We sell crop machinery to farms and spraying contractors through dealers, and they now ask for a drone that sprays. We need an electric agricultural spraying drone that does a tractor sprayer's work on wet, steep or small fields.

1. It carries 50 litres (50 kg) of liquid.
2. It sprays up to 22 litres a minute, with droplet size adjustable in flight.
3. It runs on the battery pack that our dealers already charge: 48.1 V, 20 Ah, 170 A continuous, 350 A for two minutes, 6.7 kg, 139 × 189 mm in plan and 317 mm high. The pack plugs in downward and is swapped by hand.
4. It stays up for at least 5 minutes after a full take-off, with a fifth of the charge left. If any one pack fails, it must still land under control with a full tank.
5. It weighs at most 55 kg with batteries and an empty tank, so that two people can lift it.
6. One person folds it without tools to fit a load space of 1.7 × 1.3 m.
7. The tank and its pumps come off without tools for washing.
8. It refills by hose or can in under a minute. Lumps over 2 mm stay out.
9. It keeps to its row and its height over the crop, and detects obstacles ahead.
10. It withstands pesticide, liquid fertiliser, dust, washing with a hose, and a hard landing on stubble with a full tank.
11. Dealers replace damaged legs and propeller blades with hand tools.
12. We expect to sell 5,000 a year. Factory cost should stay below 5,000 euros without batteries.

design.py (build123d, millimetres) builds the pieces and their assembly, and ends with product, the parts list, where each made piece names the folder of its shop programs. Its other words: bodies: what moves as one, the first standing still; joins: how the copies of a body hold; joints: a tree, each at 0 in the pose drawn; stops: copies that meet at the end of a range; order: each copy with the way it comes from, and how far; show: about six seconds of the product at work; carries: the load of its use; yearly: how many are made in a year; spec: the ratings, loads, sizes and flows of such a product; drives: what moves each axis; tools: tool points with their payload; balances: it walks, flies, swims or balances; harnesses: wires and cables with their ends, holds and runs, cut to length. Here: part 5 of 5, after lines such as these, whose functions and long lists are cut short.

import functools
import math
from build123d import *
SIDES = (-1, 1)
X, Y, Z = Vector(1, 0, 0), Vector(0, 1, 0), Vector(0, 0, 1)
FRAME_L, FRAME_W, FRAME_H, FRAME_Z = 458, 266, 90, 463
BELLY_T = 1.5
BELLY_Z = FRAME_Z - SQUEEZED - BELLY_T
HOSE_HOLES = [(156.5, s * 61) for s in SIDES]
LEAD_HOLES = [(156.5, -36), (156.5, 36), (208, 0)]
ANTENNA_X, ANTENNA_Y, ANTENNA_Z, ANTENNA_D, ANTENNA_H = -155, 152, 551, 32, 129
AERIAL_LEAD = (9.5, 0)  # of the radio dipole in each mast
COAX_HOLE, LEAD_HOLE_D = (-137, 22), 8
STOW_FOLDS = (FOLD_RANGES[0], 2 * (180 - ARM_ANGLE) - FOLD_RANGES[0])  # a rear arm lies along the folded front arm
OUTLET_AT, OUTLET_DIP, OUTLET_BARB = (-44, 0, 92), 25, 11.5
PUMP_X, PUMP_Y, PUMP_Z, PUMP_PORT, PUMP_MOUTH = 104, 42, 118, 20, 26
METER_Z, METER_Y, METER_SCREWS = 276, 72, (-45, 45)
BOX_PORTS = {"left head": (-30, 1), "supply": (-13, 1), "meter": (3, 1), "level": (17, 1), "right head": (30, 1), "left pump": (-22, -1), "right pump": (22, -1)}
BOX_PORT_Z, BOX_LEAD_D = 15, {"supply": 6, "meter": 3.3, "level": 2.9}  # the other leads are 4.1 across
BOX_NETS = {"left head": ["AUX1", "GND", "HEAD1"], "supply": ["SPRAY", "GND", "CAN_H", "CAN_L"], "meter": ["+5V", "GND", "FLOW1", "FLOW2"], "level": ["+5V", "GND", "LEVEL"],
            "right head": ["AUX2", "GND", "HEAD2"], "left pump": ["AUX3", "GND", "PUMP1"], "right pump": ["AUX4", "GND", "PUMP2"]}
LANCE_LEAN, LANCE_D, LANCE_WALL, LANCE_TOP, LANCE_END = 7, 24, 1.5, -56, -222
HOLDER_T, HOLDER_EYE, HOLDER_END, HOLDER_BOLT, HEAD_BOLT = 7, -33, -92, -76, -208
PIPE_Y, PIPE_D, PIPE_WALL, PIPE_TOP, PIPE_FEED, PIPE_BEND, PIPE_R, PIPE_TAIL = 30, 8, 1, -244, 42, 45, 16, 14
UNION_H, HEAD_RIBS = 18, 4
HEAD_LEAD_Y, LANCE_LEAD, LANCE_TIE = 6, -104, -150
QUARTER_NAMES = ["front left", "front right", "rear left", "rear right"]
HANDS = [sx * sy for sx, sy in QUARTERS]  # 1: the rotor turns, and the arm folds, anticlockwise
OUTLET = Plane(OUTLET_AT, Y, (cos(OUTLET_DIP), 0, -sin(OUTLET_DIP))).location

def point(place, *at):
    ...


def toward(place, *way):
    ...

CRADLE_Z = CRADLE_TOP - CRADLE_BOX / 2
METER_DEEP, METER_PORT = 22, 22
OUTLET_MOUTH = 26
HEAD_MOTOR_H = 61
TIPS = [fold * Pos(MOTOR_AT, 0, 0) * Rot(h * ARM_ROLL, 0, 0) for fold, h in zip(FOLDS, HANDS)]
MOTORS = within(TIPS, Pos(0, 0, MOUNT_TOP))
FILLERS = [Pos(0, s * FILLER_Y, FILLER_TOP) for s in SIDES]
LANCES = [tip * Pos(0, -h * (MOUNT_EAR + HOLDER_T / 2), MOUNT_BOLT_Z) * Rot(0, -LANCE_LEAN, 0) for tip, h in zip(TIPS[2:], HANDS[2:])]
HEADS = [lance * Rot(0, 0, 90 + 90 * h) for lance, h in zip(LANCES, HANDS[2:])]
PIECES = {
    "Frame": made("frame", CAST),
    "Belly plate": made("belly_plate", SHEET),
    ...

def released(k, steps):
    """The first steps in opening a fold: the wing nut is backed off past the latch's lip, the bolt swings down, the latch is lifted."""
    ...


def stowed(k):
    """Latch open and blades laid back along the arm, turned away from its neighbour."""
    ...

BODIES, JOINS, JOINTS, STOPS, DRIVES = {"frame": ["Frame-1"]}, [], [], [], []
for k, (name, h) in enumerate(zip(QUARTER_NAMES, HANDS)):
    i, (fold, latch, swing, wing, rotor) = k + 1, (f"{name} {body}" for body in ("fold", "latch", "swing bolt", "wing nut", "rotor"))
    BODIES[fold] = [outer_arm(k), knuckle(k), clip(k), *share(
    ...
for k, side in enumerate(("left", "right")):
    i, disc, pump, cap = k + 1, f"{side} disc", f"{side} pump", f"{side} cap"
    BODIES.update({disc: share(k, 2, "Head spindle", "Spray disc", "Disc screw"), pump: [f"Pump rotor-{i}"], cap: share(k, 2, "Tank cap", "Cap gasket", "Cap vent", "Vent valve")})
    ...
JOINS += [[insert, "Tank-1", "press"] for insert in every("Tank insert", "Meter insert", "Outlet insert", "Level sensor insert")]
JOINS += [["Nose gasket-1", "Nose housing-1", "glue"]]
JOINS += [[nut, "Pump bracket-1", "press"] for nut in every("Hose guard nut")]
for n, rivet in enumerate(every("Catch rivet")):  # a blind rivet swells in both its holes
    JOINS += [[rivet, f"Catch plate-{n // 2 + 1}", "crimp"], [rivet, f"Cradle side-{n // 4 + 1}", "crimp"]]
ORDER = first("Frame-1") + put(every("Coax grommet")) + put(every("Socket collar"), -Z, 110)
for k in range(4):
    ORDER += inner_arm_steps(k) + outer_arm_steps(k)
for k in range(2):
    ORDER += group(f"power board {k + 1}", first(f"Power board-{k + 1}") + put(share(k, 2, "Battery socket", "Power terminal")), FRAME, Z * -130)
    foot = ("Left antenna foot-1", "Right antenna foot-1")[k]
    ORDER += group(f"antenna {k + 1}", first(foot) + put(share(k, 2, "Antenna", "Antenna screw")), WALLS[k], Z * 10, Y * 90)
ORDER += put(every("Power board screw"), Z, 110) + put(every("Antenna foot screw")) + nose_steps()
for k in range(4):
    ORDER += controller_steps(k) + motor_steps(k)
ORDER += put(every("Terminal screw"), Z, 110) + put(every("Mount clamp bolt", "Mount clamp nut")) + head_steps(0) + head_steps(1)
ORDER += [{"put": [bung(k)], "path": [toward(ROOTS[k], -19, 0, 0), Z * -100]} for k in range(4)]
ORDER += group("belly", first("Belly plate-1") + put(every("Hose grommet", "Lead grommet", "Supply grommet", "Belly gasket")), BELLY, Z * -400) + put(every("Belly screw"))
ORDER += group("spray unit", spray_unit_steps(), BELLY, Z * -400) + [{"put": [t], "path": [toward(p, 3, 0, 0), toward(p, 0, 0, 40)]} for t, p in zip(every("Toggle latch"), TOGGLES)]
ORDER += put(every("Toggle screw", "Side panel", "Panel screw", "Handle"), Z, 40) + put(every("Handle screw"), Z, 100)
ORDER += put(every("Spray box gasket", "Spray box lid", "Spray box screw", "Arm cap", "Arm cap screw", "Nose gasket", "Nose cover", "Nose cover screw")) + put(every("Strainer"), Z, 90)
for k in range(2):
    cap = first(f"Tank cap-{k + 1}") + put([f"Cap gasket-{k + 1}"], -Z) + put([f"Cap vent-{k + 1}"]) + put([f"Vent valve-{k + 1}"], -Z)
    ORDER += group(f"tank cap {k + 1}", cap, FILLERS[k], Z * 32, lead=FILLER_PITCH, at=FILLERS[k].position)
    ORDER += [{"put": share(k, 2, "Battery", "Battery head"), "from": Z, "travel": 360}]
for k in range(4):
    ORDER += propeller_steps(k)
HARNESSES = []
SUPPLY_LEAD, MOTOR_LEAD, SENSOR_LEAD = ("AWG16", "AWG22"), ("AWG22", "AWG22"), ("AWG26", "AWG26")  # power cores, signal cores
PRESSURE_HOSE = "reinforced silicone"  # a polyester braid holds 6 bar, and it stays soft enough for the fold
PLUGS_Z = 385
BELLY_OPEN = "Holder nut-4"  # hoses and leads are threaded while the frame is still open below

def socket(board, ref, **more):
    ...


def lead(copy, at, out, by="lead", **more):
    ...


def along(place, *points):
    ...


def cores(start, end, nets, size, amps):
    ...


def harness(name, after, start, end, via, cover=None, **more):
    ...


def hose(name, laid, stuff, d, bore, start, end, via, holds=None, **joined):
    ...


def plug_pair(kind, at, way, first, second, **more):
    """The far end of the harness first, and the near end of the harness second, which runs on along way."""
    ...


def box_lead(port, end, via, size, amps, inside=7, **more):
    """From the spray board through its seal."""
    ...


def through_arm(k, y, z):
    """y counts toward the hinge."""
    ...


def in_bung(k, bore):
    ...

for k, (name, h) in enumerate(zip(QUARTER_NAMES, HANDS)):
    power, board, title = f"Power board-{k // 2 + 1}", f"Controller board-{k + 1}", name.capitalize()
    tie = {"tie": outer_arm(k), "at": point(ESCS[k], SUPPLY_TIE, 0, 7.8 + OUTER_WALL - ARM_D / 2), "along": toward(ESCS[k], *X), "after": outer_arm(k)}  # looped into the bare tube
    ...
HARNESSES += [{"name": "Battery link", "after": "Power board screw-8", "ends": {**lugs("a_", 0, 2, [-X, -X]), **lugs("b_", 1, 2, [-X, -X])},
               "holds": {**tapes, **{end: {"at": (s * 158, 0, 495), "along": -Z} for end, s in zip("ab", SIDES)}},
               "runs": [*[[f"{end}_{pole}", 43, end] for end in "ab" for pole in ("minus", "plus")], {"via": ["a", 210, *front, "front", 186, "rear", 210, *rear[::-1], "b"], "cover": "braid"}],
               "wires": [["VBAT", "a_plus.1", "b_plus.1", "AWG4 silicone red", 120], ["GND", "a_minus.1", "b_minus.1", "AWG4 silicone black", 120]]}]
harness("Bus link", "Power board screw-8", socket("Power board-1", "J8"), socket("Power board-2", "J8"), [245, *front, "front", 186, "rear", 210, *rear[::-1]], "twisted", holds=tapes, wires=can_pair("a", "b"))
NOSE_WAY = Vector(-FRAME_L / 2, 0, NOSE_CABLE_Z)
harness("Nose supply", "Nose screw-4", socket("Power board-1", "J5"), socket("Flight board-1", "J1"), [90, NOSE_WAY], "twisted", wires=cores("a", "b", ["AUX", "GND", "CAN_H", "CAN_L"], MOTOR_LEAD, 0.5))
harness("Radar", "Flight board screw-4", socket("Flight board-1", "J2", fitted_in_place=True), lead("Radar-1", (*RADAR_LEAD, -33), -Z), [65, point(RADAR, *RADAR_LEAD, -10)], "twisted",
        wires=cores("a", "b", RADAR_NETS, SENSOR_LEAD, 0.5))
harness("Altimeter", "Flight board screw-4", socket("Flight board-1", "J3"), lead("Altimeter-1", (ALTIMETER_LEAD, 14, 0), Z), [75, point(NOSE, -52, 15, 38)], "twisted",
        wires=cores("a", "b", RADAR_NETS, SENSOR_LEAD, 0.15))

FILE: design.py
for k, (side, s) in enumerate(zip(("left", "right"), SIDES)):
    i, arm, title, h = k + 1, k + 2, side.capitalize(), HANDS[k + 2]
    wall = Vector(COAX_HOLE[0], s * FRAME_W / 2, FRAME_Z + COAX_HOLE[1])
    harness(f"{title} antenna", "Nose screw-4", lead(f"Antenna-{i}", (0, 0, 0), -Z, "SMA"), socket("Flight board-1", f"J{k + 4}", exit=Y * -s),
            [(320, 310)[k], (ANTENNA_X + 6, s * ANTENNA_Y, 502), wall, wall - Y * s * 10, (-165, s * 85, 492), (-205, s * 18, 498), NOSE_WAY + Y * s * 6, (-275, s * 12, 499)],
            cables=[{"kind": "coax RG178", "d": 1.8, "from": "a", "to": "b"}])
    harness(f"{title} aerial", "Nose screw-4", lead(f"Antenna-{i}", (*AERIAL_LEAD, 0), -Z), socket("Flight board-1", f"J{k + 6}", exit=Y * -s),
            [(300, 282)[k], (ANTENNA_X + 14, s * ANTENNA_Y, 502), wall + X, wall + X - Y * s * 10, (-162, s * 82, 489), (-205, s * 14, 495), NOSE_WAY + Y * s * 3 - Z * 4],
            cables=[{"kind": "coax RG178", "d": 1.8, "from": "a", "to": "b"}])
    inlet, outlet = ((f"Pump-{i}", (0, t * s * PUMP_PORT, -PUMP_MOUTH), -Z) for t in SIDES)
    below, above = (("Flow meter-1", (s * METER_Y, t * METER_PORT, METER_DEEP / 2), t * Y) for t in SIDES)
    hose(f"{title} suction hose", "Saddle screw-8", "silicone", 14, 9, ("Outlet-1", (s * OUTLET_BARB, 0, OUTLET_MOUTH), Z), inlet, [172, (55, s * 16, 43)])
    hose(f"{title} delivery hose", "Saddle screw-8", PRESSURE_HOSE, 12, 8, outlet, below, [335, (146, s * 64, 49), (215, s * 70, 110)])
    hose(f"{title} head hose", BELLY_OPEN, PRESSURE_HOSE, 10, 7, above, (f"Hose union-{i}", (0, 0, UNION_H), Z),
         [195, (*HOSE_HOLES[k], CRADLE_Z - 15), "grommet", 76, "bung", (1110, 1120)[k], *through_arm(arm, 8, -6),
          *along(TIPS[arm], (-240, -h * 14, 0), (-190, -h * 14, -4), (5, 0, 16), (48, -h * 3, -32)), "tie", 83],
         {"grommet": {"by": f"Hose grommet-{i}", "at": (*HOSE_HOLES[k], BELLY_Z + BELLY_T / 2), "along": Z, "after": "@belly"}, "bung": in_bung(arm, "hose"),
          "tie": {"tie": f"Lance-{i}", "at": point(LANCES[k], 12.2, -h * 12.2, LANCE_TIE), "along": toward(LANCES[k], *-Z)}}, after="@spray unit")
    box_lead(f"{side} pump", lead(f"Pump-{i}", (84, 0, 0), X), [85, (222, s * 32, 130)], MOTOR_LEAD, 2.1, 8)
    wires = cores("a", "b", BOX_NETS[f"{side} head"], MOTOR_LEAD, 2.6)
    on_tank, on_frame = plug_pair("M8 3", (170, LEAD_HOLES[k][1], PLUGS_Z), Z, f"Spray box, {side} head", f"{title} arm lead", keyed="each reaches only its own side")
    in_arm, on_head = plug_pair("M8 3", point(TIPS[arm], -5, h * 11, -9), toward(TIPS[arm], *X), f"{title} arm lead", f"{title} head lead", body=f"rear {side} fold")
    box_lead(f"{side} head", on_tank, [165, (246, s * 30, METER_Z), (205, s * 33, 325)], MOTOR_LEAD, 2.6, 8)
    harness(f"{title} arm lead", BELLY_OPEN, on_frame, in_arm, [54, "grommet", 90, "bung", 840, *through_arm(arm, 2, -16), point(TIPS[arm], -240, h * 14, -10)], "sleeve", wires=wires,
            holds={"grommet": {"by": f"Lead grommet-{i}", "at": (*LEAD_HOLES[k], BELLY_Z + BELLY_T / 2), "along": Z, "after": "@belly"}, "bung": in_bung(arm, "lead")})
    harness(f"{title} head lead", "@spray unit", {**on_head, "fitted_in_place": True}, lead(f"Head motor-{i}", (0, HEAD_LEAD_Y, HEAD_MOTOR_H), Z),
            [290, point(TIPS[arm], 41, h * 6, -40), *along(LANCES[k], (24, 0, -88), (LANCE_D / 2, 0, LANCE_LEAD), (0, 0, -125)), point(HEADS[k], 0, HEAD_LEAD_Y, HEAD_BOLT)], "sleeve", wires=wires)
on_tank, on_frame = plug_pair("Superseal 4", (*LEAD_HOLES[2], PLUGS_Z), Z, "Spray box, supply", "Tank supply", row=Y)
box_lead("supply", on_tank, [150, (247, -13, METER_Z)], SUPPLY_LEAD, 9.4, 17, out=Z)
harness("Tank supply", BELLY_OPEN, on_frame, socket("Power board-2", "J9", amps=13),
        [125, (*LEAD_HOLES[2], CRADLE_Z - 15), (*LEAD_HOLES[2], FRAME_Z + 5)], "sleeve", wires=cores("a", "b", BOX_NETS["supply"], SUPPLY_LEAD, 9.4))
box_lead("meter", lead("Flow meter-1", (BOX_PORTS["meter"][0], -12, BOX_PORT_Z), -Y), [30], SENSOR_LEAD, 0.1)
box_lead("level", lead("Level sensor-1", (0, 0, 10), Z), [155, (245, 17, METER_Z), (205, 8, 322)], SENSOR_LEAD, 0.05)

SPINS = {f"{name} rotor": 1800 + stowed(k)[f"{name} rotor"] for k, name in enumerate(QUARTER_NAMES)}
SHOW = [
    {"move": {**SPINS, "left disc": 3600, "right disc": 3600, "left pump": 1080, "right pump": 1080}, "seconds": 3, "steady": True},
    *[{"move": {joint: value for k in range(4) for joint, value in released(k, steps).items()}, "seconds": 0.5} for steps in (1, 2)],
    {"move": {joint: value for k in range(4) for joint, value in stowed(k).items() if joint not in SPINS}, "seconds": 1},
    {"move": {f"{name} fold": STOW_FOLDS[0] for name in QUARTER_NAMES[:2]}, "seconds": 1},
    {"move": {f"{name} fold": STOW_FOLDS[1] - 6 for name in QUARTER_NAMES[2:]}, "seconds": 1},
]

product = {
    "name": "Agricultural spraying drone",
    "yearly": 5000,
    "pieces": PIECES,
    "bodies": BODIES,
    "joins": JOINS,
    "joints": JOINTS,
    "stops": STOPS,
    "drives": DRIVES,
    "harnesses": HARNESSES,
    "order": ORDER,
    "show": SHOW,
    "balances": True,
    "tools": [{"on": "Tank-1", "at": [0, 0, 270], "payload_kg": 50}],
    "carries": [{"on": ["Tank-1"], "newtons": 490}],
    "spec": {
        "grams": 46000,
        "volts": 48,
        "loads": [{"on": "Motor base-1", "newtons": 540, "way": toward(MOTORS[0], *Z), "at": MOTORS[0].position}],
        "flows": [{"of": "water", "bar": 0.03, "in": point(FILLERS[0], 0, 0, -20), "out": point(OUTLET, OUTLET_BARB, 0, OUTLET_MOUTH)},
                  {"of": "water", "bar": 0.5, "in": point(HEADS[0], 0, PIPE_Y, PIPE_TOP - 2), "out": point(HEADS[0], 0, PIPE_Y, PIPE_TOP - PIPE_FEED), "bore": 5}],
    },
}
